We run a home-visit service for older people who live alone. Between visits we want to leave a small companion in the living room: a wheeled robot with a round face that talks, listens, shows a caller's picture and rolls over to the person. Our clients mostly sit, with their eyes about 1.2 m up and 2 m away. They will lean on the robot, twist its face and press it down. It must notice walls and furniture ahead and to both sides, and stop before a stair. Anyone beside it must be able to stop the wheels while it goes on talking.

It works indoors on hard floors, carpets and door sills. It should look calm and white, wipe clean, and show no screws from the front. Mains voltage stays outside it. Our carers lift it with one hand and change its battery with one hand tool.

Our own small electronics workshop will build it. We can't pay for moulds or dies, and one fitter builds each robot with hand tools.

| Need | Target or limit |
|---|---|
| Volume | 20 a year |
| Height | 400 to 550 mm |
| Footprint | at most 350 x 350 mm |
| Mass | at most 4 kg |
| Speed on a level floor | at least 0.3 m/s |
| Door sill, taken slowly | 10 mm |
| Run time | 3 h at 15 W mean |
| Push straight down on the head, or on the stop control along its travel | 100 N, no tipping or damage |
| Twist on the face at the end of its turn | 5 N m, no damage |
| Face turned by hand | at least 40° to each side |
| Charging | our 19 V, 65 W adapters, 5.5 x 2.1 mm plug |
| Parts and outside work | about €1,000 a robot |

## Design

**What the living room asks**

Three cases size the robot: a 100 N push from above, a 10 mm sill under one end, and a stair edge at 0.3 m/s. The price and the ban on moulds settle most processes.

**1. Stand firmly, yet keep the tyres down**

Two driven wheels and one front caster would be cheapest. But a hand on top of the head, behind the face's rim, presses about 10 mm behind the axle, so 100 N there gives 1 N m backward. The robot's 33 N, about 8 mm ahead of the axle, gives only 0.26 N m against it. So it needs a tail wheel too.

Four rigid supports then fail on sills. With the caster 10 mm up, the axle rises 10 x 125/211 = 6 mm and the tyres hang. Springs at caster and tail would let the body sink under a hand. I therefore fix caster and tail wheel to the body and spring the drive.

**2. One trailing cradle for both motors**

A steel U, 2 mm thick, holds both gearmotors in line. It hinges 60 mm ahead of the axle and 30 mm above the floor, and swings from 1° up to 10° down, which drops the tyres about 11 mm.

- The spring gives 4.8 N, 118 mm behind the pivots: 4.8 x 118/60 = 9.4 N at the tyres. The cradle's own weight adds about 8.5 N, so they carry about 18 N together. At full drop this falls to about 12 N.
- The low pivot adds 30/60, or half, of any forward pull to the tyres' load.
- Rubber buffers stop the cradle upward, and hooks on its two brackets stop it downward.

**3. Motors sized by the sill**

A 25 mm radius caster wheel that carries up to 10 N needs 10 x 20/15 = 13 N to start up a 10 mm step. On 56 mm radius tyres that is 13.3 x 0.056/2 = 0.37 N m for each motor. The 37 mm gearmotors are rated at 0.5 N m. The grip needed is 13/(18 + 6.5) = 0.53, which rubber should give on a clean floor. The tyres' own climb asks more: a grip of 32/46 = 0.69, and up to 33 x 0.032/2 = 0.53 N m from each motor, briefly over its rating. If they slip, they must be softer or larger. At 80 rpm the robot does 0.47 m/s.

Each wheel sits on a turned aluminium hub with a 12 mm hexagon. The dished rim lets the hub stay short.

**4. A white plate that feels no screw**

The base is a 300 mm disc of 8 mm acrylic, notched for the tyres. Clear acrylic would show the fittings beneath it from the front, so the plate is opaque white, and a soft white cap hides the caster's nut on top. Aluminium of 3 mm would be about as stiff and a little lighter, but its thin edge would meet ankles and need finishing. The laser leaves acrylic with a smooth edge that needs only annealing.

Acrylic crazes under lasting stress. An M3 screw at 0.5 N m pulls about 0.5/(0.2 x 0.003) = 830 N, or 24 MPa under a 9 mm flange. So each of the 26 plate screws tightens on a 10 mm brass sleeve, and the plate feels only a silicone washer squeezed from 2.5 to 2 mm. The caster's nut has a sleeve of its own for the same reason.

**5. Seeing the stair in time**

Two infrared sensors under the plate look forward and outward, 20° below level. They meet the floor 151 mm to each side, near the outer edges of the tyres' paths, and 95 mm ahead of the trailing caster's contact. With 50 ms of sensing and braking at 2.2 m/s², stopping takes 15 + 20 = 35 mm at 0.3 m/s, and about 74 mm at full speed. The controller's usual ramp of 0.5 m/s² would take 15 + 90 = 105 mm, so a stair stop must bypass it.

Three ultrasonic modules look ahead and 68° to each side, 142 mm above the floor.

**6. A white body without moulds**

A mould of only €5,000 would add €250 to each of the first 20 robots. Skirt, shoulder and head shell are therefore printed in PA12 powder and painted. Printing also gives the skirt its screw bosses, sensor seats and lead clips in the same piece. Nylon lets the computer's radio through, which a metal body wouldn't.

The skirt is screwed from below, and the shoulder by three screws at its sides and back, behind the middle. A printed ring between them carries the shoulder and the computer.

Carers lift the robot by a handle behind the neck, printed in one piece with the shoulder. The neck itself is 85 mm thick: fingers can't close round it, and a slip would drop 3.3 kg. The 12 mm bar leaves 24 mm between itself and the head for fingers. It ends 1 mm ahead of the stop button, which stays free from above. At three times the robot's weight the bar bends with 98 x 0.12/4 = 2.9 N m, or 17 MPa, a third of what PA12 bears. It lies behind the middle of the weight, so the robot hangs leaning forward.

**7. A face turned by the robot, or by hand**

From 2 m, seated eyes lie atan((1200 - 423)/2000) = 21° above the face. I tilt it 23°. A motor in the neck would cost money and duplicate the wheels, which already turn the robot on the spot. The ball sits on an acetal washer, and squeezed foam holds its setting.

A lug stops it 45° to each side. At 5 N m the lug takes 5/0.028 = 180 N, about 12 MPa on its end. The leads pass on the axis, through a 15 mm bore.

**8. Battery, charging and stop**

The pack holds 10.8 V x 5 Ah = 54 Wh, or 3.6 h at 15 W before losses. It goes in from below, because a side door would break the white skirt. The price is that the robot must be laid on its back.

The adapter feeds a bought charger with a separate system output, and the controller keeps the wheels still while it is plugged in. A latching button on the skirt's back cuts the motor supply alone. It stands upright: on a button tilted 15°, a full 100 N along its axis would have a level part of 26 N and roll the robot forward. Straight down, the push meets the floor 97 mm behind the axle, still ahead of the tail wheel at 125 mm.

**9. Leads**

Motor leads rise through a grommet behind the axle and sag to follow the cradle. The ultrasonic modules' leads are clipped to the skirt's wall and plug in from above. The head's leads lie in a loop in the shoulder, which gives the slack to lift it. Supply plugs differ in family or pole count.

**Making**

- Laser-cut: acrylic plate and window; steel brackets, cradle and battery door; aluminium decks and rear panel; acetal and foam washers. Brackets, cradle and panel are also bent. Small holes in the thick plate are drilled.
- Printed in PA12: shells, ring, battery box, tail fork, holders, spring seat and display carrier, all in shared builds. Their M3 threads are brass inserts.
- Turned: hubs and caster nut.
- Made to order: the FR4 base board with motor bridges and controller.
- Bought: gearmotors, wheels, caster, its nut's cap, omni wheel, pack, charger, converter, computer, sensors, display.

**Assembly and service**

1. Fit grommet, buffers, cliff sensors and lower standoffs to the plate.
2. Fit one bracket, slide the cradle onto its pivot, and close it in with the other.
3. Add tail wheel, spring, hubs, wheels and caster, and cap the caster's nut.
4. Add battery box, rear panel and both decks; plug them in.
5. Lower the fitted skirt, screw it from below, and plug in its leads.
6. Fit the ring with the computer, connect the head, and screw on the shoulder.
7. Plug in the battery beside its opening, then close the door with two screws.

With the shoulder off, the computer's ports and card lie open.

**Check against the brief**

| Target | Verdict |
|---|---|
| 20 a year, no moulds | met: no made piece needs a mould or die of its own |
| Hand tools | clinched nuts and studs need a press, so brackets and panel must come with them fitted |
| Height | met: 469 mm |
| Footprint | met: 310 mm wide, about 310 mm long with the caster swung ahead |
| Mass | about 3.3 kg estimated; to be weighed |
| Speed | met by the motors' speed: 0.47 m/s |
| 10 mm sill | the tyres stay down; the climb, at a grip of 0.69, is to be tested |
| Carpet | not shown: the pull on deep pile must be measured against the motors' 18 N |
| 3 h run | 3.6 h before losses; a pack aged to 80% gives 2.9 h, so it must be larger or replaced sooner; to be tested |
| 100 N pushes | no tipping: both meet the floor between the rigid wheels; strength to be tested |
| Clients lean on it | missed: about 4.4 N, pushed level on the face, lifts the caster |
| 5 N m twist | lug at 12 MPa; whole path to be tested |
| Face turn | met: 45° each way |
| Stair and obstacle sensing | to be tested on dark floors and thin legs |
| Battery change | met: two screws and one plug, one hexagon key |
| Adapter | met: 5.5 x 2.1 mm socket, at most 19 x 2.5 = 48 W; mains stays outside |
| Caller seen from 2 m | not shown: the picture is 71 mm across; to be tried with clients |
| Wipe clean | not yet: the plate's 24 spare holes catch dirt and must be left out, and its laser-cut edge annealed against alcohol |
| Stop control | it cuts the motors alone; the wheels then run down by friction, and that distance is to be tested |
| No screws from the front | met: the body is screwed from below and behind, the white plate hides its fittings, and a cap hides the caster's nut |
| One-hand lift | by the shoulder's handle, its bar at 17 MPa under three times the weight; the grip and the handle's hold on the 2 mm wall are to be tested |
| €1,000 | not costed: parts and outside work must be priced before release; served by printed shells, hobby modules and an unpowered neck |

Weak spots: a level push of about 4.4 N on the face lifts the caster, since the weight that the tyres leave to the rigid wheels holds it down with only (33 - 18) x 0.125 + 33 x 0.008 = 2.14 N m about the tail wheel, the face is 423 mm up, and the floor's hold on the tyres loads them by half the push: 2.14/(0.423 + 0.125/2) = 4.4 N. Clients will lean there, so the base must be made steady against a measured lean. With the 40 mm and 0.7 kg still free used up, 350 mm and 4 kg hold at most 39 x 175/423 = 16 N at the face; a harder lean needs a wider or heavier robot than the brief allows, which the client must decide, and each newton added to the caster needs 1.3 N more pull at a sill. Nothing looks backward, so it may back only over floor it has just crossed.

The model that follows still lacks the steadier base and still has the plate's spare holes; both must be put right before release.

design.py (build123d, millimetres) builds the pieces and their assembly, and ends with product, the parts list, where each made piece names the folder of its shop programs. Its other words: bodies: what moves as one, the first standing still; joins: how the copies of a body hold; joints: a tree, each at 0 in the pose drawn; holds_by: the pair that keeps a setting, or hand, or load; lifted: off the floor for this move; stops: copies that meet at the end of a range; rolls: how it runs on the floor; springs: their two ends; cables: drawn only; order: each copy with the way it comes from, and how far; show: about six seconds of the product at work; along: threaded on before the wire is fixed; yearly: how many are made in a year; spec: the ratings, loads, sizes and flows of such a product; drives: what moves each axis. Part 1 of 4:

FILE: design.py
"""Wheeled home companion robot: two driven wheels on a sprung cradle, a caster and a tail wheel under a white plate, a white body, a round talking head."""

import math

from build123d import *


# The front is -y. An azimuth is counted from the front toward +x; "right" is the +x side.

# ---------------------------------------------------------------- fasteners
M2_5_CLEAR, M3_CLEAR = 2.9, 3.4
WASHER_T, M4_WASHER_T = 0.5, 0.8  # ISO 7089
WIDE_WASHER_D, WIDE_WASHER_T = 9, 0.8  # ISO 7093 M3
LIMITER_D, LIMITER_L, LIMITER_FLANGE_T, LIMITER_HOLE = 5.5, 10, 1, 6  # lines each screw's hole in the plate
CUSHION_T = 2.5  # silicone washer under the limiter's flange
CLINCH_HOLE = 4.2  # shank of an M3 self-clinching nut
INSERT_D, INSERT_L = 4, 6  # M3 heat-set insert
PILOT_2_9, PILOT_2_2 = 2.3, 1.75  # for thread-forming screws

# ---------------------------------------------------------------- base plate
PLATE_D, PLATE_T, PLATE_TOP = 300, 8, 76
PLATE_UNDER = PLATE_TOP - PLATE_T
CUSHION_GAP = LIMITER_L - PLATE_T
NOTCH_X, NOTCH_L, NOTCH_R, TIP_R = 99, 120, 4, 2
CLUSTER_AZIMUTH, CLUSTER_STEP = 50, 7
CLUSTER_ROWS = [(122, 4), (130, 3), (138, 4)]  # radius, hole
FRONT_HOLES = [(0, -122, 4), (0, -138, 4), (-26, -114, 3), (26, -114, 3), (-26, -136, 3), (26, -136, 3)]
GROMMET_Y, GROMMET_HOLE, MOTOR_LEAD_D, MOTOR_LEAD_X = 36, 20, 4, 3  # the motor plugs pass this hole
GEARBOX_SLOT = (30, 14)  # room over each gearbox

# ---------------------------------------------------------------- drive
TYRE_R, TYRE_W, TRACK = 56, 50, 260
AXLE_Z = TYRE_R
TREAD_ROWS, TREAD_DEPTH = 20, 2.5
TREAD_INNER = [(1.2, -13), (7, -10), (9, -4), (6.5, 2.5), (1.2, 0)]  # across, along
TREAD_LONG = [(9, 5), (11.5, -3.5), (10.5, -8), (27, -0.5), (27, 13.5)]
TREAD_MIDDLE = [(9, 5), (11.5, -3.5), (10.5, -8), (17, -5), (17.5, 1), (15, 7.8)]
TREAD_OUTER = [(17.5, 9), (20, 1.5), (19.5, -4), (27, -0.5), (27, 13.5)]
RIM_R, RIM_BEAD, RIM_WEB = 29, 21, 3  # 2.2 inch model-truck rim
HEX_AF, HEX_L = 12, 6  # 12 mm model-car wheel hexagon
GEARBOX_D, GEARBOX_L, CAN_D, CAN_L, ENCODER_L = 37, 24, 34.5, 31, 15  # 37 mm gearmotor
SHAFT_OFFSET, SHAFT_D, SHAFT_L, SHAFT_FLAT = 7, 6, 22, 2.5  # its 6 mm D shaft
MOTOR_BOSS_D, MOTOR_BOSS_L, MOTOR_BOSS_HOLE = 12, 6, 12.3
MOTOR_PCD, MOTOR_THREAD_L = 31, 5  # six M3
MOTOR_HOLES = [(MOTOR_PCD / 2 * math.cos(math.radians(a)), MOTOR_PCD / 2 * math.sin(math.radians(a)) - SHAFT_OFFSET) for a in range(0, 360, 60)]
MOTOR_X = 98  # the gearbox's face
HUB_X, HUB_D, HUB_L, HUB_CHAMFER = 106, 16, 27, 0.5
HUB_FLATS, HUB_NECK_D, HUB_TIP = HEX_AF - 0.1, 14, 1.2
HUB_SHOULDER = HUB_L - HEX_L - 0.5
HUB_BORE_L = MOTOR_X + SHAFT_L - HUB_X
HUB_RELIEF_D, HUB_RELIEF_L = 5.8, 0.6  # room for the reamer
SET_SCREWS_Z, SET_SCREW_L = (4, 10.5), 5
RIM_SEAT = HUB_X + HUB_L - TRACK / 2

# ---------------------------------------------------------------- cradle
# The body stands rigidly on caster and tail wheel. Both gearmotors ride between them in one cradle, which trails from two pivots and follows the floor:
# 1 mm up to two buffers, 11 mm down to two hooks. Its own weight and its spring press the tyres down with 18 N, and with 12 N at the hooks.
# The pivots lie low and ahead, so that pulling forward adds half of the pull to that. The controller ramps at 0.5 m/s2 and keeps to 0.3 m/s indoors.
PIVOT_Y, PIVOT_Z, PIVOT_EYE_R, CRADLE_RANGE = -60, 30, 7.5, (-10, 1)
STUD_D, STUD_L, JOURNAL_D, JOURNAL_L = 3, 12, 5, 5  # a lock nut holds each pivot's sleeve on a self-clinching stud
BUSH_D, BUSH_L, BUSH_FLANGE, BUSH_TIGHT, BUSH_PLAY = 6, 3.5, (10, 0.5), 0.04, 0.05
CRADLE_T, CRADLE_BEND, CHEEK_R, CHEEK_TOP = 2, 2, 20, 66
WEB_Y, WEB_ENDS, WEB_MIDDLE, WEB_SLOPE = 32, (44, 63.5), (26, 42), (50, 72)  # heights of its edges, and from where to where they rise
BUFFER_X, BUFFER_D, BUFFER_T = 82, 10, 3
BRACKET_X, BRACKET_W, BRACKET_T, BRACKET_BEND = 101, 40, 2, 2
BRACKET_FOOT, BRACKET_FOOT_W, BRACKET_NECK, BRACKET_CORNER = 37, 54, 10, 3
BRACKET_BOLTS = [(x, y) for x in (-31, -17) for y in (-22, 22)]  # from the flange, and clear of the gearmotor
ARCH = [(-20, 54), (-11, PLATE_UNDER), (12, PLATE_UNDER), (28, 50)]  # y, z: where the bracket spans the gearbox's screws
HOOK_L, HOOK_W, HOOK_TOP, HOOK_SHOULDER = 12, 14, 27.5, 60
SPRING_Y, SPRING_Z, SPRING_D, SPRING_WIRE, SPRING_COILS, SPRING_FREE = 58, 31, 17, 1, 18, 68  # 0.14 N/mm
SPRING_GUIDE_D, SPRING_GUIDE_L = 14, 9
SEAT_BLOCK, SEAT_BOLTS = (28, 13), [(x, 35) for x in (-9, 9)]  # the spring's seat on the web: width, depth; x, z

# ---------------------------------------------------------------- caster, tail wheel and cliff sensors
CASTER_Y, CASTER_TRAIL, CASTER_POSE = -107, 21, -8
CASTER_R, CASTER_W, CASTER_WHEEL_W, HOOD_W = 25, 48, 15, 42
STEM_L, STEM_COLLAR, STEM_PIN_D, STEM_PIN_L = 20, 4, 8, 24  # M8 stem
SPREADER_D, SPREADER_T = 32, 2
STEM_Z = PLATE_UNDER - SPREADER_T
NUT_D, NUT_H, NUT_BASE_H, NUT_NECK_D, NUT_NECK_H, NUT_TOP_D, NUT_CHAMFER = 13, 11, 5, 10.5, 2, 12, 0.8
NUT_FLATS, NUT_LEAD_IN = 11, 0.3  # for a spanner, and on the sleeve
NUT_SLEEVE_D, NUT_HOLE, NUT_CUSHION_T, NUT_CUSHION_GAP = 10, 10.3, 1.5, 1.2  # the nut's sleeve passes the plate and seats on the steel washer
NUT_CAP_WALL = 1  # a soft cap hides the nut
OMNI_R, OMNI_W, OMNI_HUB_D, OMNI_ROW = 25, 26, 14, 6.5  # 50 mm omni wheel
ROLLER_R, ROLLER_L, ROLLER_PIN_D, ROLLERS = 6, 20, 2.5, 4  # in each of two rows
TAIL_Y, FORK_GAP, FORK_T, FORK_EYE_R = PLATE_D / 2 - OMNI_R, OMNI_W + 1, 5, 7
PIN_D, PIN_HOLE, PIN_GRIP, CLIP_GROOVE, CLIP_D, CLIP_T = 5, 5.3, FORK_GAP + 2 * FORK_T + 0.6, 4, 9, 0.7  # DIN 6799 clip
TAIL_BASE_T, TAIL_BOLTS = 4, [(x, y) for y in (54, 86) for x in (-16, 16)]
SPRING_L = PLATE_UNDER - TAIL_BASE_T - SPRING_Z
CLIFF_BOLT, CLIFF_AZIMUTH, CLIFF_TILT, CLIFF_AHEAD, CLIFF_DROP = (51, -21), 32, 20, 29.5, 10  # the lens, from its holder's screw
CLIFF_SENSOR, CLIFF_WALL, CLIFF_LEAD_D = (18.9, 8, 5.2), 1.6, 2  # Sharp GP2Y0E02A
COLLAR_AHEAD, COLLAR_D, COLLAR_BORE, COLLAR_H, COLLAR_HOLE = 13, 10, 7.4, 5, 10.4  # clocks the holder in the plate, and passes the lead

# ---------------------------------------------------------------- battery, panel and inner frame
BATTERY, BATTERY_Y, BATTERY_CORNER = (69, 57, 38), -54, 4  # 3S2P pack of 18650 cells
BOX_WALL, BOX_PLAY, BOX_FIT, BOSS_D, BOSS_H = 2, 0.6, 0.3, 9, 10
BAY_W, BAY_BACK, BAY_H, BAY_SOCKET = 52, -10, 19, (5, -16.5)  # room for the pack's plug, and for a finger on either side of it
RISER_W, PACK_LEAD_X, PACK_LEAD_PITCH, PACK_OUTLET = 17, -16.7, 2.2, (11, 5, 3.4)  # the lead rises beside the plug, and runs over the pack to its far end
BOX_BOLTS = [(s * 44, BATTERY_Y + s * 16) for s in (-1, 1)]
DOOR_BOLTS = [(-x, y) for x, y in BOX_BOLTS]
DOOR_T, DOOR_GAP, DOOR_LAP, DOOR_EAR_W = 2, 0.5, 1, 10  # it seats on the box, clear of the plate
DOOR_Z = PLATE_UNDER - DOOR_GAP
PAD_L, PAD_W, PAD_T, PAD_SQUEEZE, PAD_PITCH = 48, 11, 6, 2, 55
BOX_H = DOOR_Z + BATTERY[2] + PAD_T - PAD_SQUEEZE - PLATE_TOP
SHEET_T, SHEET_BEND, SHEET_CORNER = 2, 2, 3  # rear panel
PANEL_Y, PANEL_W, PANEL_H, PANEL_FOOT = 80, 78, 34, 20
PANEL_BOLTS = [(-31, -12), (31, -12)]
JACK_AT, ROCKER_AT, FUSE_AT = ((x, 17) for x in (-24, 0, 24))  # x, height
FUSE_D, JACK_D, ROCKER_BODY, PANEL_PLAY = 12, 8, (19, 12.7), 0.2
DECK_SIDE, DECK_T, DECK_Y, DECK_CORNER = 104, 2, -8, 9
DECK_NOTCH_W, DECK_NOTCH_L, DECK_SLOT = 52, 14, (50, 18)
LOWER_STANDOFF_L, UPPER_STANDOFF_L, STANDOFF_STUD, STANDOFF_THREAD, SPACER_L = 60, 80, 8, 8, 12
STANDOFFS = [(x, y) for y in (-44, 44) for x in (-43, 43)]  # from the deck's middle
LOWER_DECK_Z = PLATE_TOP + WIDE_WASHER_T + LOWER_STANDOFF_L
UPPER_DECK_Z = LOWER_DECK_Z + DECK_T + UPPER_STANDOFF_L
LEDGE_H, LEDGE_R, LEDGE_T, KEY_W = 216, 66, 4, 10  # in the skirt's mouth
RING_Z = PLATE_TOP + LEDGE_H
RING_R, RING_BORE_R, RING_T, RING_SPIGOT_R, RING_SPIGOT_H = 70.6, 61, 4, 68, 7
RING_BOSS_R, RING_BOSS, RING_BAR_W, RING_BOLT_CIRCLE, RING_BOLT_AZIMUTHS = 66.4, (10, 9), 8, 61, (30, 150, 210, 330)
RING_BOLTS = [(RING_BOLT_CIRCLE * math.sin(math.radians(a)), -RING_BOLT_CIRCLE * math.cos(math.radians(a))) for a in RING_BOLT_AZIMUTHS]

# ---------------------------------------------------------------- boards and plugs
PCB_T = 1.6
BOARD, BOARD_CORNER, BOARD_HOLE = (100, 72), 3, 3.2
BOARD_HOLES = [(x, y) for y in (-31, 31) for x in (-45, 45)]
BOARD_Z = UPPER_DECK_Z + DECK_T + SPACER_L
CONNECTORS = {  # battery, supply, stop loop and cliff sensors each have a family of their own
    "battery": (11.6, 11.6, 14), "power": (7.9, 8.5, 10.9), "path": (15.8, 8.5, 10.9),  # Mini-Fit 2 x 2, JST VH 2 and 4
    "stop": (9.7, 5.8, 9.9), "fine": (6, 3.6, 4.3), "cliff": (9.9, 4.5, 6),  # Micro-Fit 2, JST SH 4, JST PH 4
    "pair": (7.4, 5.8, 7), "status": (9.9, 5.8, 7), "sensor": (12.4, 5.8, 7), "motor": (17.4, 5.8, 7), "charger": (19.9, 5.8, 7)}  # JST XH 2, 3, 4, 6, 7
PLUG_GRIP, SOCKET_FLOOR, PLUG_TIGHT, POLE_PITCH, POWER_POLE_PITCH = 3, 1.5, 0.04, 2.5, 3.96
BATTERY_GRIP, BATTERY_LATCH, BATTERY_POLE_PITCH = 10, (2.5, 3.4), 4.2  # Mini-Fit
SOCKETS = {  # kind, x, y, turn on the base board
    "J1": ("power", 0, 29, 180), "J2": ("stop", -14, 29, 0), "J3": ("pair", 13, 29, 180),
    "J4": ("motor", 30, 29, 180), "J5": ("motor", -30, 29, 180),
    "J6": ("sensor", 0, -31, 0), "J7": ("sensor", 28, -31, 0), "J8": ("sensor", -28, -31, 0), "J9": ("status", 45, -12, 90),
    "J10": ("cliff", 14, -31, 0), "J11": ("cliff", -14, -31, 0)}
CONTROLLER, CONTROLLER_AT, CONTROLLER_RISE = (43.2, 17.8), (-2, -13), 2.5  # Arduino Nano
CONVERTER, CONVERTER_Y, CONVERTER_SOCKET_X = (54, 24), 14, 17
CONVERTER_HOLES = [(x, y) for y in (-9, 9) for x in (-24, 24)]
CHARGER, CHARGER_Y, CHARGER_SOCKETS_AT = (60, 36), -40, (11, 13)
CHARGER_HOLES = [(x, y) for y in (-14, 14) for x in (-26, 26)]
MODULE_HOLES = [(x, CONVERTER_Y + y) for x, y in CONVERTER_HOLES] + [(x, CHARGER_Y + y) for x, y in CHARGER_HOLES]
MODULE_Z = LOWER_DECK_Z + DECK_T + SPACER_L
COMPUTER, COMPUTER_Y, COMPUTER_BOSS_D = (85, 56), -18, 6  # Raspberry Pi 4
COMPUTER_HOLE_XS = (-19, 39)  # its holes lie on 58 x 49
COMPUTER_HOLES = [(x, y) for y in (-24.5, 24.5) for x in COMPUTER_HOLE_XS]
COMPUTER_Z = RING_Z + RING_T + SPACER_L
USB_YS, USB_FACE, USB_Z, USB_PITCH, ETHERNET_Y = (19, 1), -45, 12, 8.5, -18
SUPPLY_X, VIDEO_X, PORT_FACE, PORT_Z = 31.3, 16.5, 29, 1.8
HEADER_AT, HEADER_PITCH, HEADER_PIN = (10, -24.5), 2.54, 0.64
CHIP_AT, CHIP = (13, -4), (15, 15, 2.4)
NOSES = {"usb": (12, 4.5, 9), "mini": (6.8, 3, 6), "supply": (8.2, 2.4, 6), "video": (5.8, 2.2, 5)}  # USB A, mini B and C, micro HDMI
ANGLED_PLUG_L, ANGLED_PLUG_H = 13, 8
LEAD_BEND = 3.6  # leads bend round this many diameters

# ---------------------------------------------------------------- skirt
SKIRT = [(97.5, 2.5), (95, 30), (92.5, 58), (90, 86), (87, 114), (82.5, 142), (77, 170), (74, 194), (72.5, 212), (73, 226)]  # radius, height over the plate
SKIRT_WALL, SKIRT_MOUTH_R = 2, 71
SKIRT_PAD_AZIMUTH, SKIRT_PAD_ANGLE = 18, 8
SKIRT_BOSS_CIRCLE, SKIRT_BOSS_D, SKIRT_BOSS_H, SKIRT_BOSS_AZIMUTHS = 88, 10, 12, (68, 140, 220, 292)
SKIRT_BOLTS = [(SKIRT_BOSS_CIRCLE * math.sin(math.radians(a)), -SKIRT_BOSS_CIRCLE * math.cos(math.radians(a))) for a in SKIRT_BOSS_AZIMUTHS]
HATCH_W, HATCH_H, HATCH_GAP = 70, 30, 1  # recess for the rear panel
STOP_D, STOP_Y, STOP_H = 16, 97, 204  # upright: a push on it has no level part, and meets the floor ahead of the tail wheel
POD_D, POD_L, POD_DEPTH, POD_TOP = 34, 95, 24, 3  # the button's pod on the skirt's back
POD_SIDE, POD_SLOPE = 32, 30  # its back is upright so far down, then slopes in to the skirt
SONAR_AZIMUTHS, SONAR_H = (0, 68, -68), 66
SONAR_CAN_D, SONAR_CAN_L, SONAR_PITCH, SONAR_MESH_D, SONAR_HOLE = 16, 13, 26, 13, 16.6  # HC-SR04
SONAR_BOARD, SONAR_SEAT = (45, 20), 86.5  # HC-SR04
CRYSTAL, CRYSTAL_Y = (11, 4.6, 3.5), -7  # HC-49S; the module stands with its crystal down and its header up
SONAR_HEADER_Y, SONAR_PIN_Z, SONAR_PIN_TIP = 8.5, -4.4, 17  # four right-angle pins
SONAR_PLUG, SONAR_PLUG_Y, SONAR_PLUG_RIB = (10.7, 4.8, 13), 10.5, 1.2  # Molex KK 254
HOLDER_BOLT_X, HOLDER_BOLT_BACK, HOLDER_DROP, HOLDER_T, HOLDER_FINGER = 27.5, 5.5, 14, 5, 3.5
SONAR_LEAD_D, CLIPS_ASIDE, CLIPS_R, CLIPS_H, CLIPS_TILT, CLIPS_PITCH = 3, 14, 75.2, 155, 10, 60  # two clips on the wall for each lead
MIC_H, MIC_SEAT, MIC_TILT, MIC_D, MIC_L = 162, 77.8, 11, 17, 11
MIC_THREAD_D, MIC_THREAD_L, MIC_WALL = 10, 11, 4  # M10 x 0.75

# ---------------------------------------------------------------- shoulder and head
SHOULDER = [(70, 0), (70.5, 14), (69, 28), (65, 42), (57.5, 56), (48, 70), (42.5, 78)]  # radius, height
SHOULDER_INSIDE = [(68.5, 17), (67, 27.5), (63, 41.5), (55.5, 55), (45.5, 70)]
SHOULDER_Z = RING_Z + RING_T
MOUTH_R, DISH_R = 40.5, 37
SEAT_H, SEAT_T = 73, 3
VENT, VENT_PITCH, VENT_COUNT, VENT_H = (44, 3), 7, 5, 39
COMB_R, COMB_LEADS = 38, [(38, 3), (44, 3), (50, 2)]  # height and diameter of the video, display and camera leads
SHOULDER_SCREW_AZIMUTHS, SHOULDER_SCREW_H, SHOULDER_PAD_R, SHOULDER_SPOT_R = (120, 180, 240), 12, 66.5, 68.5
HANDLE_R, HANDLE_H, HANDLE_D, HANDLE_ARC = 78, 91, 12, 112  # ahead of the stop button; the key for the lower head screws passes under it
HANDLE_POST_AZIMUTHS, HANDLE_POST_ANGLE = (130, 230), 8
HEAD_R, HEAD_Z, HEAD_TILT, HEAD_POSE, HEAD_RIM_R = 53, 416, 23, -5, 2.5
FACE_OFFSET, FACE_D, FOOT_R = 19, 92, 34
HEAD_WALL, HEAD_LIP = 2.5, 3
THRUST_T, FRICTION_T, FRICTION_SQUEEZE, RETAINER_T, SWIVEL_D = 1, 6, 2, 3, 48
SPIGOT_D, SPIGOT_PLAY, CABLE_BORE, RETAINER_PCD = 32, 0.6, 15, 24
LUG_CIRCLE, LUG_W, LUG_L, LUG_ARC, HEAD_SWING = 28, 5, 4, 16, 45
FOOT_Z = SHOULDER_Z + SEAT_H + THRUST_T - HEAD_Z
SPIGOT_Z = FOOT_Z - THRUST_T - SEAT_T - FRICTION_T + FRICTION_SQUEEZE
WINDOW_D, WINDOW_T, CAMERA_Y, CAMERA_HOLE = FACE_D - 0.6, 2, 41.5, 3
TAPE_T, TAPE_BORE, TAPE_GAP = 0.5, 76, 9
WINDOW_KEY = (4, 1.5)  # black in black, at the window's foot
CARRIER_FRONT = -WINDOW_T - TAPE_T
CARRIER_FLANGE, CARRIER_FLOOR, CARRIER_FLOOR_T, CARRIER_WALL = 4, -12, 2.5, 2
CARRIER_SCREW_R, CARRIER_SCREW_ANGLES, CARRIER_POST_D, CARRIER_SEAT = 32, (90, 200, 340), 8, -24.5
WELL_D, WELL_BORE, WELL_FLOOR, WELL_PILOT = 11, 6.5, 3, 1.5  # screw wells in the head's back
DISPLAY_D, DISPLAY_FRONT, DISPLAY_BACK, DISPLAY_BOLTS = 74, -3, -8, 42  # 2.8 inch round display
DISPLAY_VIDEO_Y, DISPLAY_POWER_Y, DISPLAY_SOUND_Y = -9, 2, 11
CAMERA_SIDE, CAMERA_SEAT = 7, -8
SPEAKER_D, SPEAKER_SEAT, SPEAKER_EARS, SPEAKER_EAR_T, SPEAKER_L = 36, -58, 43, 1.5, 8

UP = (Align.CENTER, Align.CENTER, Align.MIN)
DOWN = (Align.CENTER, Align.CENTER, Align.MAX)
FLIP = Rot(180, 0, 0)
FACE = Rot(90 - HEAD_TILT, 0, 0) * Pos(0, 0, FACE_OFFSET)  # the face in the head: z looks out, y is up


def facing(azimuth, radius, height):
    """A place on the body's wall: z looks outward, y is up."""
    return Rot(0, 0, azimuth) * Pos(0, -radius, height) * Rot(90, 0, 0)


MIC_PLACE = facing(0, MIC_SEAT, MIC_H) * Rot(-MIC_TILT, 0, 0)
SONAR_PLACES = [facing(a, SONAR_SEAT, SONAR_H) for a in SONAR_AZIMUTHS]
HOLDER_PLACE = Pos(0, -HOLDER_DROP, -HOLDER_BOLT_BACK) * Rot(-90, 0, 0)  # from a sonar: z is up, -y looks outward
CARRIER_SCREWS = [Rot(0, 0, a) * Pos(CARRIER_SCREW_R, 0, 0) for a in CARRIER_SCREW_ANGLES]
ENCODER_SOCKET = Pos(0, -SHAFT_OFFSET, -GEARBOX_L - CAN_L - ENCODER_L) * FLIP
STOP_PLACE = Pos(0, STOP_Y, STOP_H)
CLIP_LINES = [facing(a + CLIPS_ASIDE, CLIPS_R, CLIPS_H) * Rot(-CLIPS_TILT, 0, 0) for a in SONAR_AZIMUTHS]
SONAR_HEADER = Pos(0, SONAR_PLUG_Y, SONAR_PIN_Z) * Rot(-90, 0, 0)
MIC_SOCKET, CAMERA_SOCKET = Pos(0, 0, -MIC_THREAD_L) * FLIP, FLIP
CONVERTER_IN, CONVERTER_OUT = Pos(-CONVERTER_SOCKET_X, 0, PCB_T), Pos(CONVERTER_SOCKET_X, 0, PCB_T)
CHARGER_SOCKET, PATH_SOCKET = (Pos(s * CHARGER_SOCKETS_AT[0], CHARGER_SOCKETS_AT[1], PCB_T) for s in (-1, 1))
CLIFF_HOLDERS = [Pos(s * CLIFF_BOLT[0], CLIFF_BOLT[1], PLATE_UNDER) * Rot(0, 0, s * CLIFF_AZIMUTH) for s in (1, -1)]
CLIFF_LENS = Pos(0, -CLIFF_AHEAD, -CLIFF_DROP) * Rot(90 + CLIFF_TILT, 0, 0)  # in its holder: z looks at the floor
CLIFF_SOCKET = Pos(0, 0, -CLIFF_SENSOR[2]) * FLIP
CONTROLLER_PORT = Pos(-CONTROLLER[0] / 2 - 1.4, 0, CONTROLLER_RISE + PCB_T + 2) * Rot(0, 0, -90) * Rot(90, 0, 0)
USB_PORTS = [Pos(USB_FACE, y, PCB_T + USB_Z - drop) * Rot(0, 0, -90) * Rot(90, 0, 0) for drop in (0, USB_PITCH) for y in USB_YS]
SUPPLY_PORT, VIDEO_PORT = (Pos(x, PORT_FACE, PCB_T + PORT_Z) * Rot(0, 0, 180) * Rot(90, 0, 0) for x in (SUPPLY_X, VIDEO_X))
DISPLAY_VIDEO = Pos(0, DISPLAY_VIDEO_Y, DISPLAY_BACK - 7) * FLIP
DISPLAY_POWER, DISPLAY_SOUND = (Pos(0, y, DISPLAY_BACK) * FLIP for y in (DISPLAY_POWER_Y, DISPLAY_SOUND_Y))


# ================================================================ chassis
def plate_holes():
    """Every small hole of the base plate: x, y, diameter."""
    spare = [(s * r * math.sin(math.radians(a)), -r * math.cos(math.radians(a)), d) for s in (-1, 1) for r, d in CLUSTER_ROWS
             for a in (CLUSTER_AZIMUTH - CLUSTER_STEP, CLUSTER_AZIMUTH, CLUSTER_AZIMUTH + CLUSTER_STEP)]
    return spare + FRONT_HOLES + [(x, y, LIMITER_HOLE) for group in PLATE_BOLTS.values() for x, y in group]


PLATE_BOLTS = {
    "brackets": [(s * (BRACKET_X + x), s * y) for s in (1, -1) for x, y in BRACKET_BOLTS],
    "tail": TAIL_BOLTS,
    "cliff": [(s * CLIFF_BOLT[0], CLIFF_BOLT[1]) for s in (1, -1)],
    "box": BOX_BOLTS,
    "panel": [(x, PANEL_Y + y) for x, y in PANEL_BOLTS],
    "standoffs": [(x, DECK_Y + y) for x, y in STANDOFFS],
    "skirt": SKIRT_BOLTS}


def bay_section(wider=0.0):
    """The room of the battery and, behind it, of its plug, so much wider all round."""
    with BuildSketch() as section:
        with Locations((0, BATTERY_Y)):
            RectangleRounded(*(side + 2 * (BOX_PLAY + wider) for side in BATTERY[:2]), BATTERY_CORNER + wider)
        with Locations((0, BAY_BACK + wider)):
            RectangleRounded(BAY_W + 2 * wider, BAY_BACK - BATTERY_Y, 2 + wider, align=(Align.CENTER, Align.MAX))
    return section.sketch


def box_ears(bolts, wider=0.0):
    """The bosses that reach from the battery box's wall round its bolts."""
    with BuildSketch() as ears:
        with Locations(*[(x - math.copysign(BOSS_D / 2, x), y) for x, y in bolts]):
            SlotCenterToCenter(BOSS_D, BOSS_D + 2 * wider)
    return ears.sketch


def make_base_plate():
    with BuildPart() as plate:
        with BuildSketch() as outline:
            Circle(PLATE_D / 2)
            with Locations((PLATE_D / 2, 0), (-PLATE_D / 2, 0)):
                Rectangle(PLATE_D - 2 * NOTCH_X, NOTCH_L, mode=Mode.SUBTRACT)
            fillet(outline.vertices().filter_by(lambda v: abs(v.X) > NOTCH_X + 1), TIP_R)
            fillet(outline.vertices().filter_by(lambda v: abs(abs(v.X) - NOTCH_X) < 0.1), NOTCH_R)
            with Locations((NOTCH_X, 0), (-NOTCH_X, 0)):
                SlotOverall(2 * GEARBOX_SLOT[0], GEARBOX_SLOT[1], mode=Mode.SUBTRACT)
            add(bay_section(BOX_WALL + BOX_FIT), mode=Mode.SUBTRACT)
            add(box_ears(DOOR_BOLTS, BOX_FIT), mode=Mode.SUBTRACT)
            with Locations(*[Pos(0, 0, -PLATE_UNDER) * holder * Pos(0, -COLLAR_AHEAD) for holder in CLIFF_HOLDERS]):
                Circle(COLLAR_HOLE / 2, mode=Mode.SUBTRACT)
        extrude(amount=PLATE_T)
        with Locations((0, CASTER_Y)):
            Hole(NUT_HOLE / 2)
        with Locations((0, GROMMET_Y)):
            Hole(GROMMET_HOLE / 2)
        with BuildSketch():
            for x, y, d in plate_holes():
                with Locations((x, y)):
                    Circle(d / 2)
        extrude(amount=PLATE_T, mode=Mode.SUBTRACT)
    return plate.part


def bracket_foot():
    """What lies on the plate, up to the bend: wide under the skirt, narrow where it comes out."""
    with BuildSketch() as foot:
        with Locations((-BRACKET_NECK, 0)):
            RectangleRounded(BRACKET_FOOT - BRACKET_NECK, BRACKET_FOOT_W, BRACKET_CORNER, align=(Align.MAX, Align.CENTER))
        with Locations((-BRACKET_BEND, 0)):
            Rectangle(BRACKET_NECK, BRACKET_W, align=(Align.MAX, Align.CENTER))
        with Locations(*BRACKET_BOLTS):
            Circle(CLINCH_HOLE / 2, mode=Mode.SUBTRACT)
    return foot.sketch


def bracket_flange():
    """Between the two bends, as y and the height over the floor: one leg carries the pivot, the other the hook"""
    top, foot, hook_y, slant = PLATE_TOP - BRACKET_BEND, HOOK_TOP + BRACKET_BEND, ARCH[-1][0], PIVOT_EYE_R * math.sqrt(0.5)
    with BuildSketch() as flange:
        Polygon((BRACKET_W / 2, top), (-BRACKET_W / 2, top), (PIVOT_Y - slant, PIVOT_Z + slant), (PIVOT_Y + slant, PIVOT_Z - slant), *ARCH,
                (hook_y, foot), (hook_y + HOOK_W, foot), (hook_y + HOOK_W, HOOK_SHOULDER), align=None)
        fillet(flange.vertices().filter_by(lambda v: (round(v.X), round(v.Y)) in (*ARCH, (hook_y + HOOK_W, HOOK_SHOULDER))), 2 * BRACKET_CORNER)
        with Locations((PIVOT_Y, PIVOT_Z)):
            Circle(PIVOT_EYE_R + 0.5)
    return flange.sketch


def bracket_hook():
    """What turns inward under the cradle, from its bend on"""
    with BuildSketch() as hook:
        with Locations((-BRACKET_BEND, ARCH[-1][0])):
            Rectangle(HOOK_L - BRACKET_BEND, HOOK_W, align=(Align.MAX, Align.MIN))
        fillet(hook.vertices().group_by(Axis.X)[0], BRACKET_CORNER)
    return hook.sketch


def bend_section(radius, thickness):
    """A right-angle bend about the origin, from +x to +y."""
    with BuildSketch() as section:
        Circle(radius + thickness)
        Circle(radius, mode=Mode.SUBTRACT)
        Rectangle(radius + thickness, radius + thickness, align=(Align.MIN, Align.MIN), mode=Mode.INTERSECT)
    return section.sketch


def make_right_motor_bracket():
    """The foot lies on the plate; the flange hangs through the wheel notch. The origin lies on the floor, under the flange's inner face."""
    bend = Plane.XZ * bend_section(BRACKET_BEND, BRACKET_T)
    with BuildPart() as bracket:
        extrude(Plane.XY.offset(PLATE_TOP) * bracket_foot(), amount=BRACKET_T, dir=(0, 0, 1))
        extrude(Pos(-BRACKET_BEND, 0, PLATE_TOP - BRACKET_BEND) * bend, amount=BRACKET_W / 2, both=True)
        extrude(Plane.YZ * bracket_flange(), amount=BRACKET_T, dir=(1, 0, 0))
        extrude(Pos(-BRACKET_BEND, ARCH[-1][0], HOOK_TOP + BRACKET_BEND) * Rot(0, 90, 0) * bend, amount=HOOK_W, dir=(0, 1, 0))
        extrude(Plane.XY.offset(HOOK_TOP) * bracket_hook(), amount=BRACKET_T, dir=(0, 0, -1))
        with Locations(Pos(0, PIVOT_Y, PIVOT_Z) * Rot(0, 90, 0)):
            Cylinder(STUD_D / 2, BRACKET_T, align=UP, mode=Mode.SUBTRACT)
    return bracket.part


def make_left_motor_bracket():
    with BuildPart() as bracket:
        add(make_right_motor_bracket())
        mirror(about=Plane.YZ, mode=Mode.REPLACE)
    return bracket.part


def cradle_cheek():
    """From the bend forward, as y and the height over the floor, with the face of a 37 mm gearmotor."""
    centre, (low, high), back = AXLE_Z - SHAFT_OFFSET, WEB_ENDS, WEB_Y - CRADLE_BEND
    with BuildSketch() as cheek:
        Polygon((back, low), (back, high), (CHEEK_R, high), (CHEEK_R - 6, CHEEK_TOP), (6 - CHEEK_R, CHEEK_TOP), (PIVOT_Y - 4, PIVOT_Z + 6), (PIVOT_Y, PIVOT_Z - PIVOT_EYE_R + 0.5),
                (CHEEK_R - 8, centre - CHEEK_R + 1), (CHEEK_R + 2, low), align=None)
        with Locations((PIVOT_Y, PIVOT_Z)):
            Circle(PIVOT_EYE_R)
        with Locations((0, AXLE_Z)):
            Circle(MOTOR_BOSS_HOLE / 2, mode=Mode.SUBTRACT)
            with Locations(*MOTOR_HOLES):
                Circle(M3_CLEAR / 2, mode=Mode.SUBTRACT)
    return cheek.sketch


def cradle_web():
    """Between the bends, as x and the height over the floor; it dips under the motor leads."""
    stations = [(MOTOR_X - CRADLE_BEND, WEB_ENDS), (WEB_SLOPE[1], WEB_ENDS), (WEB_SLOPE[0], WEB_MIDDLE)]
    stations = [(-x, edges) for x, edges in stations] + stations[::-1]
    with BuildSketch() as web:
        Polygon(*[(x, low) for x, (low, _) in stations], *[(x, high) for x, (_, high) in stations[::-1]], align=None)
        fillet(web.vertices().filter_by(lambda v: abs(v.X) < WEB_SLOPE[1] + 1), 2 * BRACKET_CORNER)
        with Locations(*SEAT_BOLTS):
            Circle(M3_CLEAR / 2, mode=Mode.SUBTRACT)
    return web.sketch


def make_motor_cradle():
    """One U of steel that holds both gearmotors in line. The origin lies on the floor, under the middle of the axle."""
    with BuildPart() as cradle:
        extrude(Plane.YZ.offset(MOTOR_X) * cradle_cheek(), amount=CRADLE_T, dir=(1, 0, 0))
        extrude(Pos(MOTOR_X - CRADLE_BEND, WEB_Y - CRADLE_BEND, WEB_ENDS[0]) * bend_section(CRADLE_BEND, CRADLE_T), amount=WEB_ENDS[1] - WEB_ENDS[0], dir=(0, 0, 1))
        mirror(about=Plane.YZ)
        extrude(Plane.XZ.offset(-WEB_Y) * cradle_web(), amount=CRADLE_T, dir=(0, 1, 0))
        with Locations(Pos(0, PIVOT_Y, PIVOT_Z) * Rot(0, 90, 0)):
            Cylinder(BUSH_D / 2, TRACK, mode=Mode.SUBTRACT)
    return cradle.part


def make_hub():
    """Grips the D shaft with two set screws and drives the rim by its hexagon."""
    with BuildPart() as hub:
        with BuildSketch(Plane.XZ):
            Polygon((0, 0), (HUB_D / 2 - HUB_CHAMFER, 0), (HUB_D / 2, HUB_CHAMFER), (HUB_D / 2, HUB_SHOULDER), (HUB_NECK_D / 2, HUB_SHOULDER),
                    (HUB_NECK_D / 2, HUB_L - HUB_TIP), (HUB_NECK_D / 2 - HUB_TIP, HUB_L), (0, HUB_L), align=None)
        revolve()
        with BuildSketch(Plane.XY.offset(HUB_SHOULDER)):
            Circle(HUB_D / 2)
            RegularPolygon(HUB_FLATS / 2, 6, major_radius=False, mode=Mode.SUBTRACT)
        extrude(amount=HUB_L, mode=Mode.SUBTRACT)
        Cylinder(SHAFT_D / 2, HUB_BORE_L, align=UP, mode=Mode.SUBTRACT)
        Cylinder(HUB_RELIEF_D / 2, HUB_BORE_L + HUB_RELIEF_L, align=UP, mode=Mode.SUBTRACT)
        Cone(SHAFT_D / 2 + HUB_CHAMFER, SHAFT_D / 2, HUB_CHAMFER, align=UP, mode=Mode.SUBTRACT)
        Hole(4 / 2)  # M4 for the wheel screw
        with Locations(*[Pos(0, 0, z) * Rot(90, 0, 0) for z in SET_SCREWS_Z]):
            Cylinder(4 / 2, HUB_D, align=UP, mode=Mode.SUBTRACT)  # M4
    return hub.part


def make_caster_nut():
    """The origin lies on the plate's top."""
    neck_top = NUT_BASE_H + NUT_NECK_H
    with BuildPart() as nut:
        with BuildSketch(Plane.XZ):
            Polygon((0, -PLATE_T), (NUT_SLEEVE_D / 2 - NUT_LEAD_IN, -PLATE_T), (NUT_SLEEVE_D / 2, NUT_LEAD_IN - PLATE_T), (NUT_SLEEVE_D / 2, NUT_CUSHION_GAP),
                    (NUT_D / 2, NUT_CUSHION_GAP), (NUT_D / 2, NUT_BASE_H), (NUT_NECK_D / 2, NUT_BASE_H), (NUT_NECK_D / 2, neck_top), (NUT_TOP_D / 2, neck_top),
                    (NUT_TOP_D / 2, NUT_H - NUT_CHAMFER), (NUT_TOP_D / 2 - NUT_CHAMFER, NUT_H), (0, NUT_H), align=None)
        revolve()
        with Locations((NUT_FLATS / 2 + 1, 0), (-NUT_FLATS / 2 - 1, 0)):
            Box(2, NUT_D, NUT_BASE_H, align=UP, mode=Mode.SUBTRACT)
        Hole(8 / 2)  # M8
    return nut.part


def spring_guide():
    """Half section of a hollow spigot that stands inside the spring's end."""
    r = SPRING_GUIDE_D / 2
    with BuildSketch(Plane.XZ) as guide:
        Polygon((r - 3.5, 0), (r, 0), (r, 3), (r - 1.5, SPRING_GUIDE_L), (r - 3.5, SPRING_GUIDE_L), align=None)
    return guide.sketch


def make_tail_bracket():
    """A rigid fork that lies against the plate's underside, and seats the cradle's spring. The origin lies on the floor, under the middle of the axle."""
    under, (bolt_x, front), (_, back) = PLATE_UNDER - TAIL_BASE_T, TAIL_BOLTS[1], TAIL_BOLTS[-1]
    start, end = front - BOSS_D + 1, TAIL_Y + FORK_EYE_R + 3
    with BuildPart() as bracket:
        with BuildSketch(Plane.YZ.offset(FORK_GAP / 2)):
            Polygon((back - 6, under), (TAIL_Y - FORK_EYE_R + 2, OMNI_R - 4), (TAIL_Y + FORK_EYE_R - 0.5, OMNI_R), (TAIL_Y + FORK_EYE_R - 0.5, under), align=None)
            with Locations((TAIL_Y, OMNI_R)):
                Circle(FORK_EYE_R)
                Circle(PIN_HOLE / 2, mode=Mode.SUBTRACT)
        extrude(amount=FORK_T, dir=(1, 0, 0))
        chamfer(bracket.edges().filter_by(GeomType.CIRCLE).group_by(SortBy.RADIUS)[0], 0.5)
        mirror(about=Plane.YZ)
        with BuildSketch(Plane.XY.offset(under)):
            with Locations((0, (start + end) / 2)):
                RectangleRounded(2 * bolt_x + BOSS_D + 1, end - start, BOSS_D / 2 + 0.5)
        extrude(amount=TAIL_BASE_T)
        with Locations((0, TAIL_Y - OMNI_R, under)):
            Box(FORK_GAP, 3, 16, align=DOWN)  # ties the legs together
        with Locations(*[(x, y, PLATE_UNDER) for x, y in TAIL_BOLTS]):
            Cylinder(BOSS_D / 2, BOSS_H, align=DOWN)
            Cylinder(INSERT_D / 2, INSERT_L + 2, align=DOWN, mode=Mode.SUBTRACT)
        revolve(Pos(0, SPRING_Y, under) * FLIP * spring_guide(), Axis((0, SPRING_Y, 0), (0, 0, 1)))
    return bracket.part


def make_spring_seat():
    """Is screwed to the back of the cradle's web. The origin lies under the spring, on its seat."""
    face, (low, high) = WEB_Y + CRADLE_T - SPRING_Y, (z - SPRING_Z for z in WEB_MIDDLE)
    with BuildPart() as seat:
        with BuildSketch(Plane.XY.offset(low)):
            Circle(SPRING_D / 2 + 1.5)
            Rectangle(SPRING_D + 2, -face, align=(Align.CENTER, Align.MAX))
        extrude(amount=-low)
        with Locations((0, face, low)):
            Box(*SEAT_BLOCK, high - low, align=(Align.CENTER, Align.MIN, Align.MIN))
        chamfer(seat.edges().filter_by(Axis.X).group_by(Axis.Z)[-1], 1)
        revolve(spring_guide(), Axis.Z)
        with Locations(*[Pos(x, face, z - SPRING_Z) * Rot(-90, 0, 0) for x, z in SEAT_BOLTS]):
            Cylinder(PILOT_2_9 / 2, SEAT_BLOCK[1], align=UP, mode=Mode.SUBTRACT)
    return seat.part


def make_cradle_spring():
    """At its fitted length, where it presses with 4.8 N."""
    with BuildPart() as spring:
        Cylinder(SPRING_D / 2, SPRING_L, align=UP)
        Hole(SPRING_D / 2 - SPRING_WIRE)
    return spring.part


def make_cliff_holder():
    """Hangs under the plate and aims a cliff sensor; -y looks outward. The origin lies on the plate's underside, in the screw."""
    length, height, depth = CLIFF_SENSOR
    with BuildPart() as holder:
        with BuildSketch():
            with Locations((0, -CLIFF_AHEAD / 2 + BOSS_D / 4)):
                SlotOverall(CLIFF_AHEAD + BOSS_D / 2, COLLAR_D + 2, rotation=90)
            with Locations((0, -CLIFF_AHEAD - 1)):
                RectangleRounded(length + 2 * CLIFF_WALL + 0.4, depth + 2, 1, align=(Align.CENTER, Align.MIN))
        extrude(amount=-CLIFF_WALL)
        with Locations(CLIFF_LENS * Pos(0, -height / 2 - 0.2 - CLIFF_WALL)):
            Box(length + 2 * CLIFF_WALL + 0.4, 2 * CLIFF_DROP, depth + CLIFF_WALL, align=(Align.CENTER, Align.MIN, Align.MAX))
        split(bisect_by=Plane.XY, keep=Keep.BOTTOM)
        with Locations(CLIFF_LENS):
            Box(length + 0.4, height + 0.4, depth, align=DOWN, mode=Mode.SUBTRACT)
            Box(*(side + 1 for side in CONNECTORS["fine"][:2]), depth + CLIFF_WALL, align=DOWN, mode=Mode.SUBTRACT)  # for its plug
        Cylinder(BOSS_D / 2, INSERT_L + 2, align=DOWN)
        Hole(INSERT_D / 2)
        with Locations((0, -COLLAR_AHEAD)):
            Cylinder(COLLAR_D / 2, COLLAR_H, align=UP)
            chamfer(holder.edges().sort_by(Axis.Z)[-1], 0.5)
            Cylinder(COLLAR_BORE / 2, 2 * COLLAR_H, mode=Mode.SUBTRACT)
    return holder.part


# ================================================================ battery box, rear panel, inner frame
def tall_section(wider=0.0):
    """The room of the battery and of the riser for its lead, so much wider all round."""
    with BuildSketch() as section:
        add(bay_section(wider))
        with Locations((RISER_W - BAY_W / 2 + wider, BATTERY_Y + BATTERY[1] / 2 + BOX_PLAY + wider)):
            Rectangle(BAY_W, BAY_W, align=(Align.MIN, Align.MIN), mode=Mode.SUBTRACT)
    return section.sketch


def make_battery_box():
    """Open below: it lines the plate's opening, and the pack goes in from underneath. The origin lies on the plate's top, in its middle."""
    foot = Plane.XY.offset(DOOR_Z - PLATE_TOP)
    with BuildPart() as box:
        with BuildSketch(foot):
            add(bay_section(BOX_WALL))
            add(box_ears(DOOR_BOLTS))
        extrude(amount=-foot.origin.Z)
        extrude(bay_section(BOX_WALL), amount=BAY_H + BOX_WALL)
        extrude(tall_section(BOX_WALL), amount=BOX_H + BOX_WALL)
        extrude(box_ears(BOX_BOLTS), amount=BOSS_H)
        extrude(box_ears(DOOR_BOLTS, 1.5), amount=BOX_WALL)  # these rest on the plate
        extrude(foot * bay_section(), amount=BAY_H - foot.origin.Z, mode=Mode.SUBTRACT)
        extrude(tall_section(), amount=BOX_H, mode=Mode.SUBTRACT)
        chamfer(box.faces().sort_by(Axis.Z)[0].edges(), 0.5)
        with Locations((*BAY_SOCKET, BAY_H)):
            Box(*(side + 2 * PANEL_PLAY for side in CONNECTORS["battery"][:2]), BOX_WALL, align=UP, mode=Mode.SUBTRACT)
        with Locations(*BOX_BOLTS, *[(x, y, foot.origin.Z) for x, y in DOOR_BOLTS]):
            Cylinder(INSERT_D / 2, INSERT_L + 2, align=UP, mode=Mode.SUBTRACT)
    return box.part


def make_battery_door():
    """Shuts the box from below, and is screwed to the box alone."""
    with BuildPart() as door:
        with BuildSketch():
            add(bay_section(DOOR_LAP))
            add(box_ears(DOOR_BOLTS, (DOOR_EAR_W - BOSS_D) / 2))
        extrude(amount=DOOR_T)
        with Locations(*DOOR_BOLTS):
            Hole(M3_CLEAR / 2)
    return door.part


def make_battery_pad():
    with BuildPart() as pad:
        with BuildSketch():
            RectangleRounded(PAD_L, PAD_W, 2)
        extrude(amount=PAD_T)
    return pad.part


def panel_cutouts():
    """The openings of the rear panel: x across, y is the height over the plate."""
    with BuildSketch() as cutouts:
        for at, d in ((FUSE_AT, FUSE_D), (JACK_AT, JACK_D)):
            with Locations(at):
                Circle((d + PANEL_PLAY) / 2)
        with Locations(ROCKER_AT):
            Rectangle(ROCKER_BODY[0] + PANEL_PLAY, ROCKER_BODY[1] + PANEL_PLAY)
    return cutouts.sketch


def make_rear_panel():
    with BuildPart() as panel:
        with BuildSketch(Plane.YZ) as side:
            Polygon((-PANEL_FOOT, 0), (0, 0), (0, PANEL_H), (-SHEET_T, PANEL_H), (-SHEET_T, SHEET_T), (-PANEL_FOOT, SHEET_T), align=None)
            fillet(side.vertices().sort_by_distance((-SHEET_T, SHEET_T))[0], SHEET_BEND)
            fillet(side.vertices().sort_by_distance((0, 0))[0], SHEET_BEND + SHEET_T)
        extrude(amount=PANEL_W / 2, both=True)
        fillet(panel.edges().filter_by(Axis.Y).group_by(Axis.Z)[-1] + panel.edges().filter_by(Axis.Z).group_by(Axis.Y)[0], SHEET_CORNER)
        extrude(Plane.XZ * panel_cutouts(), amount=SHEET_T, mode=Mode.SUBTRACT)
        with Locations(*PANEL_BOLTS):
            Hole(CLINCH_HOLE / 2)
    return panel.part


def deck(holes):
    """A deck on four standoffs, with a cable notch behind and a slot for leads and air; holes: x, y, diameter."""
    with BuildPart() as sheet:
        with BuildSketch() as outline:
            RectangleRounded(DECK_SIDE, DECK_SIDE, DECK_CORNER)
            with Locations((0, DECK_SIDE / 2)):
                Rectangle(DECK_NOTCH_W, 2 * DECK_NOTCH_L, mode=Mode.SUBTRACT)
            fillet(outline.vertices().filter_by(lambda v: abs(abs(v.X) - DECK_NOTCH_W / 2) < 0.1), SHEET_CORNER)
            with Locations((0, -2)):
                SlotOverall(*DECK_SLOT, mode=Mode.SUBTRACT)
            for x, y, d in holes + [(x, y, M3_CLEAR) for x, y in STANDOFFS]:
                with Locations((x, y)):
                    Circle(d / 2, mode=Mode.SUBTRACT)
        extrude(amount=DECK_T)
    return sheet.part


def make_lower_deck():
    return deck([(x, y - DECK_Y, M3_CLEAR) for x, y in MODULE_HOLES])


def make_upper_deck():
    return deck([(x, y, M3_CLEAR) for x, y in BOARD_HOLES])

def make_shoulder_ring():
    """Is keyed and screwed to the ledge in the skirt's mouth; it carries the shoulder on its spigot and the computer on two bars."""
    top, boss_top, boss_back = RING_T + RING_SPIGOT_H, RING_T + SHOULDER_SCREW_H + 5, RING_BOSS_R - RING_BOSS[1]
    with BuildPart() as ring:
        with BuildSketch(Plane.XZ):
            Polygon((RING_BORE_R, 0), (RING_R - 1, 0), (RING_R, 1), (RING_R, RING_T), (RING_SPIGOT_R, RING_T), (RING_SPIGOT_R, top - 1),
                    (RING_SPIGOT_R - 1, top), (RING_SPIGOT_R - 2.5, top), (RING_SPIGOT_R - 2.5, RING_T), (RING_BORE_R, RING_T), align=None)
        revolve()
        with Locations((0, -LEDGE_R - 1)):
            Box(KEY_W, 5, LEDGE_T, align=DOWN)
        chamfer(ring.faces().sort_by(Axis.Z)[0].edges(), 0.8)
        for azimuth in SHOULDER_SCREW_AZIMUTHS:
            with BuildSketch(Plane.XZ.rotated((0, 0, azimuth - 90))):
                Polygon((boss_back, 0), (RING_BOSS_R, 0), (RING_BOSS_R, boss_top - 1), (RING_BOSS_R - 1, boss_top), (boss_back, boss_top), align=None)
            extrude(amount=RING_BOSS[0] / 2, both=True)
        with BuildSketch():
            with Locations(*[(x, 0) for x in COMPUTER_HOLE_XS]):
                Rectangle(RING_BAR_W, 2 * RING_R)
            Circle(RING_BORE_R + 1, mode=Mode.INTERSECT)
            with Locations(*RING_BOLTS):
                Circle(BOSS_D / 2 + 1)
        extrude(amount=RING_T)
        with Locations(*[(x, COMPUTER_Y + y, RING_T + SPACER_L) for x, y in COMPUTER_HOLES]):
            Cylinder(COMPUTER_BOSS_D / 2, SPACER_L, align=DOWN)
            Cylinder(PILOT_2_2 / 2, 7, align=DOWN, mode=Mode.SUBTRACT)
        with Locations(*RING_BOLTS):
            Hole(M3_CLEAR / 2 + 0.1)
        with Locations(*[facing(a, RING_BOSS_R, RING_T + SHOULDER_SCREW_H) for a in SHOULDER_SCREW_AZIMUTHS]):
            Cylinder(INSERT_D / 2, RING_BOSS[1], align=DOWN, mode=Mode.SUBTRACT)
    return ring.part


def make_base_board():
    with BuildPart() as board:
        with BuildSketch():
            RectangleRounded(*BOARD, BOARD_CORNER)
        extrude(amount=PCB_T)
        with Locations(*BOARD_HOLES):
            Hole(BOARD_HOLE / 2)
        with Locations(*[Pos(x, y) * Rot(0, 0, turn) * Pos(0, 0.55) for kind, x, y, turn in SOCKETS.values() if kind == "power"]):
            with GridLocations(POWER_POLE_PITCH, 0, 2, 1):
                Hole(1.7 / 2)  # pins of JST VH
        with Locations(*[(x, y + 2.4) for kind, x, y, _ in SOCKETS.values() if kind == "stop"]):
            with GridLocations(9, 0, 2, 1):
                Hole(1.27 / 2)  # pegs of Molex Micro-Fit
    return board.part


# ================================================================ body
def stop_pod(wall=0.0, top=0.0):
    """The stop button's upright pod, its foot sloped in to the skirt; with wall and top, the room inside it."""
    foot = Plane(STOP_PLACE * Pos(0, POD_D / 2, -POD_SIDE) * Rot(90 - POD_SLOPE, 0, 0))
    with BuildPart() as pod:
        with BuildSketch(Plane(STOP_PLACE).offset(-top)):
            with Locations((0, -POD_DEPTH / 2)):
                SlotCenterToCenter(POD_DEPTH, POD_D - 2 * wall, rotation=90)
        extrude(amount=-POD_L)
        split(bisect_by=foot.offset(wall))
    return pod.part


def make_skirt():
    (foot_r, gap), (rim_r, rim_h) = SKIRT[0], SKIRT[-1]
    inside = [(r - SKIRT_WALL, h) for r, h in SKIRT[:-2]] + [(SKIRT_MOUTH_R, SKIRT[-2][1])]
    middle = [(r - SKIRT_WALL / 2, h) for r, h in SKIRT]
    lip = (rim_r - SKIRT_MOUTH_R) / 2
    clips = [line * Pos(0, s * CLIPS_PITCH / 2) for line in CLIP_LINES for s in (-1, 1)]
    with BuildSketch(Plane.XZ) as within:  # up to the middle of the wall
        with BuildLine():
            Spline(*middle)
            Polyline(middle[-1], (0, rim_h), (0, 0), (middle[0][0], 0), middle[0])
        make_face()
    pod_body, pod_room = stop_pod(), stop_pod(SKIRT_WALL, POD_TOP)
    with BuildPart() as pod:  # carries the stop button
        add(pod_body)
        fillet(pod.faces().sort_by(Axis.Z)[-1].edges(), SKIRT_WALL)
        revolve(within.sketch, mode=Mode.SUBTRACT)
    with BuildPart() as skirt:
        # blocks on the inside, trimmed to the wall
        with BuildSketch():
            with Locations(*[Rot(0, 0, a) * Pos(0, -SKIRT_BOSS_CIRCLE - 5) for a in SKIRT_BOSS_AZIMUTHS]):
                SlotCenterToCenter(10, SKIRT_BOSS_D, rotation=90)
        extrude(amount=SKIRT_BOSS_H)
        with Locations(*SONAR_PLACES):
            Box(SONAR_BOARD[0] + 4, SONAR_BOARD[1] + 2, 10, align=UP)
            with Locations(HOLDER_PLACE):
                with Locations((-HOLDER_BOLT_X, -6), (HOLDER_BOLT_X, -6)):
                    Box(8, 20, HOLDER_DROP, align=UP)
            with Locations(SONAR_HEADER * Pos(0, SONAR_PLUG[1] / 2)):
                Box(SONAR_PLUG[0] + 5, 15, 10, align=(Align.CENTER, Align.MAX, Align.MIN))
        with Locations(*[clip * Pos(0, 0, -SONAR_LEAD_D + 0.5) for clip in clips]):
            Box(SONAR_LEAD_D + 3.5, 6, 10, align=UP)
        with BuildSketch(Plane.XY.offset(LEDGE_H)):
            Circle(rim_r)
            Circle(LEDGE_R, mode=Mode.SUBTRACT)
            with Locations((0, -LEDGE_R - 1)):
                Rectangle(KEY_W + 0.6, 6, mode=Mode.SUBTRACT)
        extrude(amount=-LEDGE_T)
        with BuildSketch(Plane.XY.offset(LEDGE_H)):
            with Locations(*[Rot(0, 0, a) * Pos(0, -RING_BOLT_CIRCLE - 6) for a in RING_BOLT_AZIMUTHS]):
                SlotCenterToCenter(12, SKIRT_BOSS_D, rotation=90)
        extrude(amount=-BOSS_H)
        with Locations(MIC_PLACE * Pos(0, 0, -MIC_WALL)):
            Cylinder(MIC_D / 2 + 2, MIC_WALL, align=UP)
        with Locations(facing(180, PANEL_Y + HATCH_GAP, gap)):
            Box(HATCH_W + 2 * SKIRT_WALL, HATCH_H + SKIRT_WALL - gap, 20, align=(Align.CENTER, Align.MIN, Align.MIN))
        revolve(within.sketch, mode=Mode.INTERSECT)
        # the wall, with a round lip at the top
        with BuildSketch(Plane.XZ):
            with BuildLine():
                Spline(*SKIRT[:-1], (rim_r, rim_h - lip))
                ThreePointArc((rim_r, rim_h - lip), (rim_r - lip, rim_h), (SKIRT_MOUTH_R, rim_h - lip))
                Line((SKIRT_MOUTH_R, rim_h - lip), inside[-1])
                Spline(*inside)
                Line(inside[0], SKIRT[0])
            make_face()
        revolve()
        add(pod.part)
        add(pod_room, mode=Mode.SUBTRACT)
        with Locations(STOP_PLACE):
            Cylinder(STOP_D / 2 + PANEL_PLAY, POD_TOP, align=DOWN, mode=Mode.SUBTRACT)
        # two pads under the front edge
        for azimuth in (-SKIRT_PAD_AZIMUTH, SKIRT_PAD_AZIMUTH):
            with BuildSketch(Plane.XZ.rotated((0, 0, azimuth - 90 - SKIRT_PAD_ANGLE / 2))):
                Polygon((foot_r - 4, 0), (foot_r + 0.3, 0), (foot_r - 0.5, gap + 0.5), (foot_r - 4, gap + 0.5), align=None)
            revolve(revolution_arc=SKIRT_PAD_ANGLE)
        # ultrasonic seats: board pocket, room for crystal and pin ends, a channel that admits the plug one way only, can holes, pilots for the holder
        with Locations(*SONAR_PLACES):
            Box(SONAR_BOARD[0] + 1, SONAR_BOARD[1] + 0.6, 5, align=DOWN, mode=Mode.SUBTRACT)
            with Locations((0, CRYSTAL_Y)):
                Box(CRYSTAL[0] + 1.6, CRYSTAL[1] + 2, CRYSTAL[2] + 0.5, align=UP, mode=Mode.SUBTRACT)
            with Locations((0, SONAR_HEADER_Y)):
                Box(SONAR_PLUG[0] + 1, 3, 2, align=UP, mode=Mode.SUBTRACT)
            with Locations(SONAR_HEADER):
                Box(SONAR_PLUG[0] + 0.8, SONAR_PLUG[1] + 0.8, 2 * SONAR_PLUG[2], mode=Mode.SUBTRACT)
            with GridLocations(SONAR_PITCH, 0, 2, 1):
                Cylinder(SONAR_HOLE / 2, SONAR_CAN_L, align=UP, mode=Mode.SUBTRACT)
            with Locations(HOLDER_PLACE):
                with GridLocations(2 * HOLDER_BOLT_X, 0, 2, 1):
                    Cylinder(PILOT_2_9 / 2, 10, align=UP, mode=Mode.SUBTRACT)
        with Locations(MIC_PLACE):
            Cylinder(MIC_D / 2 + 0.1, 3, align=UP, mode=Mode.SUBTRACT)
            Cylinder(MIC_THREAD_D / 2 + 0.2, MIC_WALL + 1, align=DOWN, mode=Mode.SUBTRACT)
        with Locations(*SKIRT_BOLTS):
            Cylinder(INSERT_D / 2, INSERT_L + 2, align=UP, mode=Mode.SUBTRACT)
        with Locations(*[(x, y, LEDGE_H) for x, y in RING_BOLTS]):
            Cylinder(INSERT_D / 2, INSERT_L + 2, align=DOWN, mode=Mode.SUBTRACT)
        with Locations(*clips):
            Cylinder(SONAR_LEAD_D / 2 + 0.1, 8, rotation=(90, 0, 0), mode=Mode.SUBTRACT)
            Box(SONAR_LEAD_D - 0.6, 8, SONAR_LEAD_D, align=DOWN, mode=Mode.SUBTRACT)
        with BuildSketch(Plane(facing(180, 60, 0))):  # panel recess
            RectangleRounded(HATCH_W, 2 * HATCH_H, 4)
        extrude(amount=50, mode=Mode.SUBTRACT)
    return skirt.part


def make_sonar_holder():
    """Slides up behind an ultrasonic board and keeps it on its seat by its two bare ends."""
    back = -(HOLDER_BOLT_BACK - PCB_T)
    height = HOLDER_DROP + SONAR_BOARD[1] / 2 - 2
    with BuildPart() as holder:
        with BuildSketch(Plane.XY.offset(-HOLDER_T)):
            RectangleRounded(2 * HOLDER_BOLT_X + 8, -2 * back, 3)
        extrude(amount=HOLDER_T)
        for x in (-SONAR_BOARD[0] / 2, SONAR_BOARD[0] / 2 - HOLDER_FINGER):
            with BuildSketch(Plane.YZ.offset(x)):
                Polygon((back, 0), (-back, 0), (back + 2.5, height), (back + 0.8, height), (back, height - 2), align=None)
            extrude(amount=HOLDER_FINGER)
        with GridLocations(2 * HOLDER_BOLT_X, 0, 2, 1):
            Hole(M3_CLEAR / 2)
    return holder.part
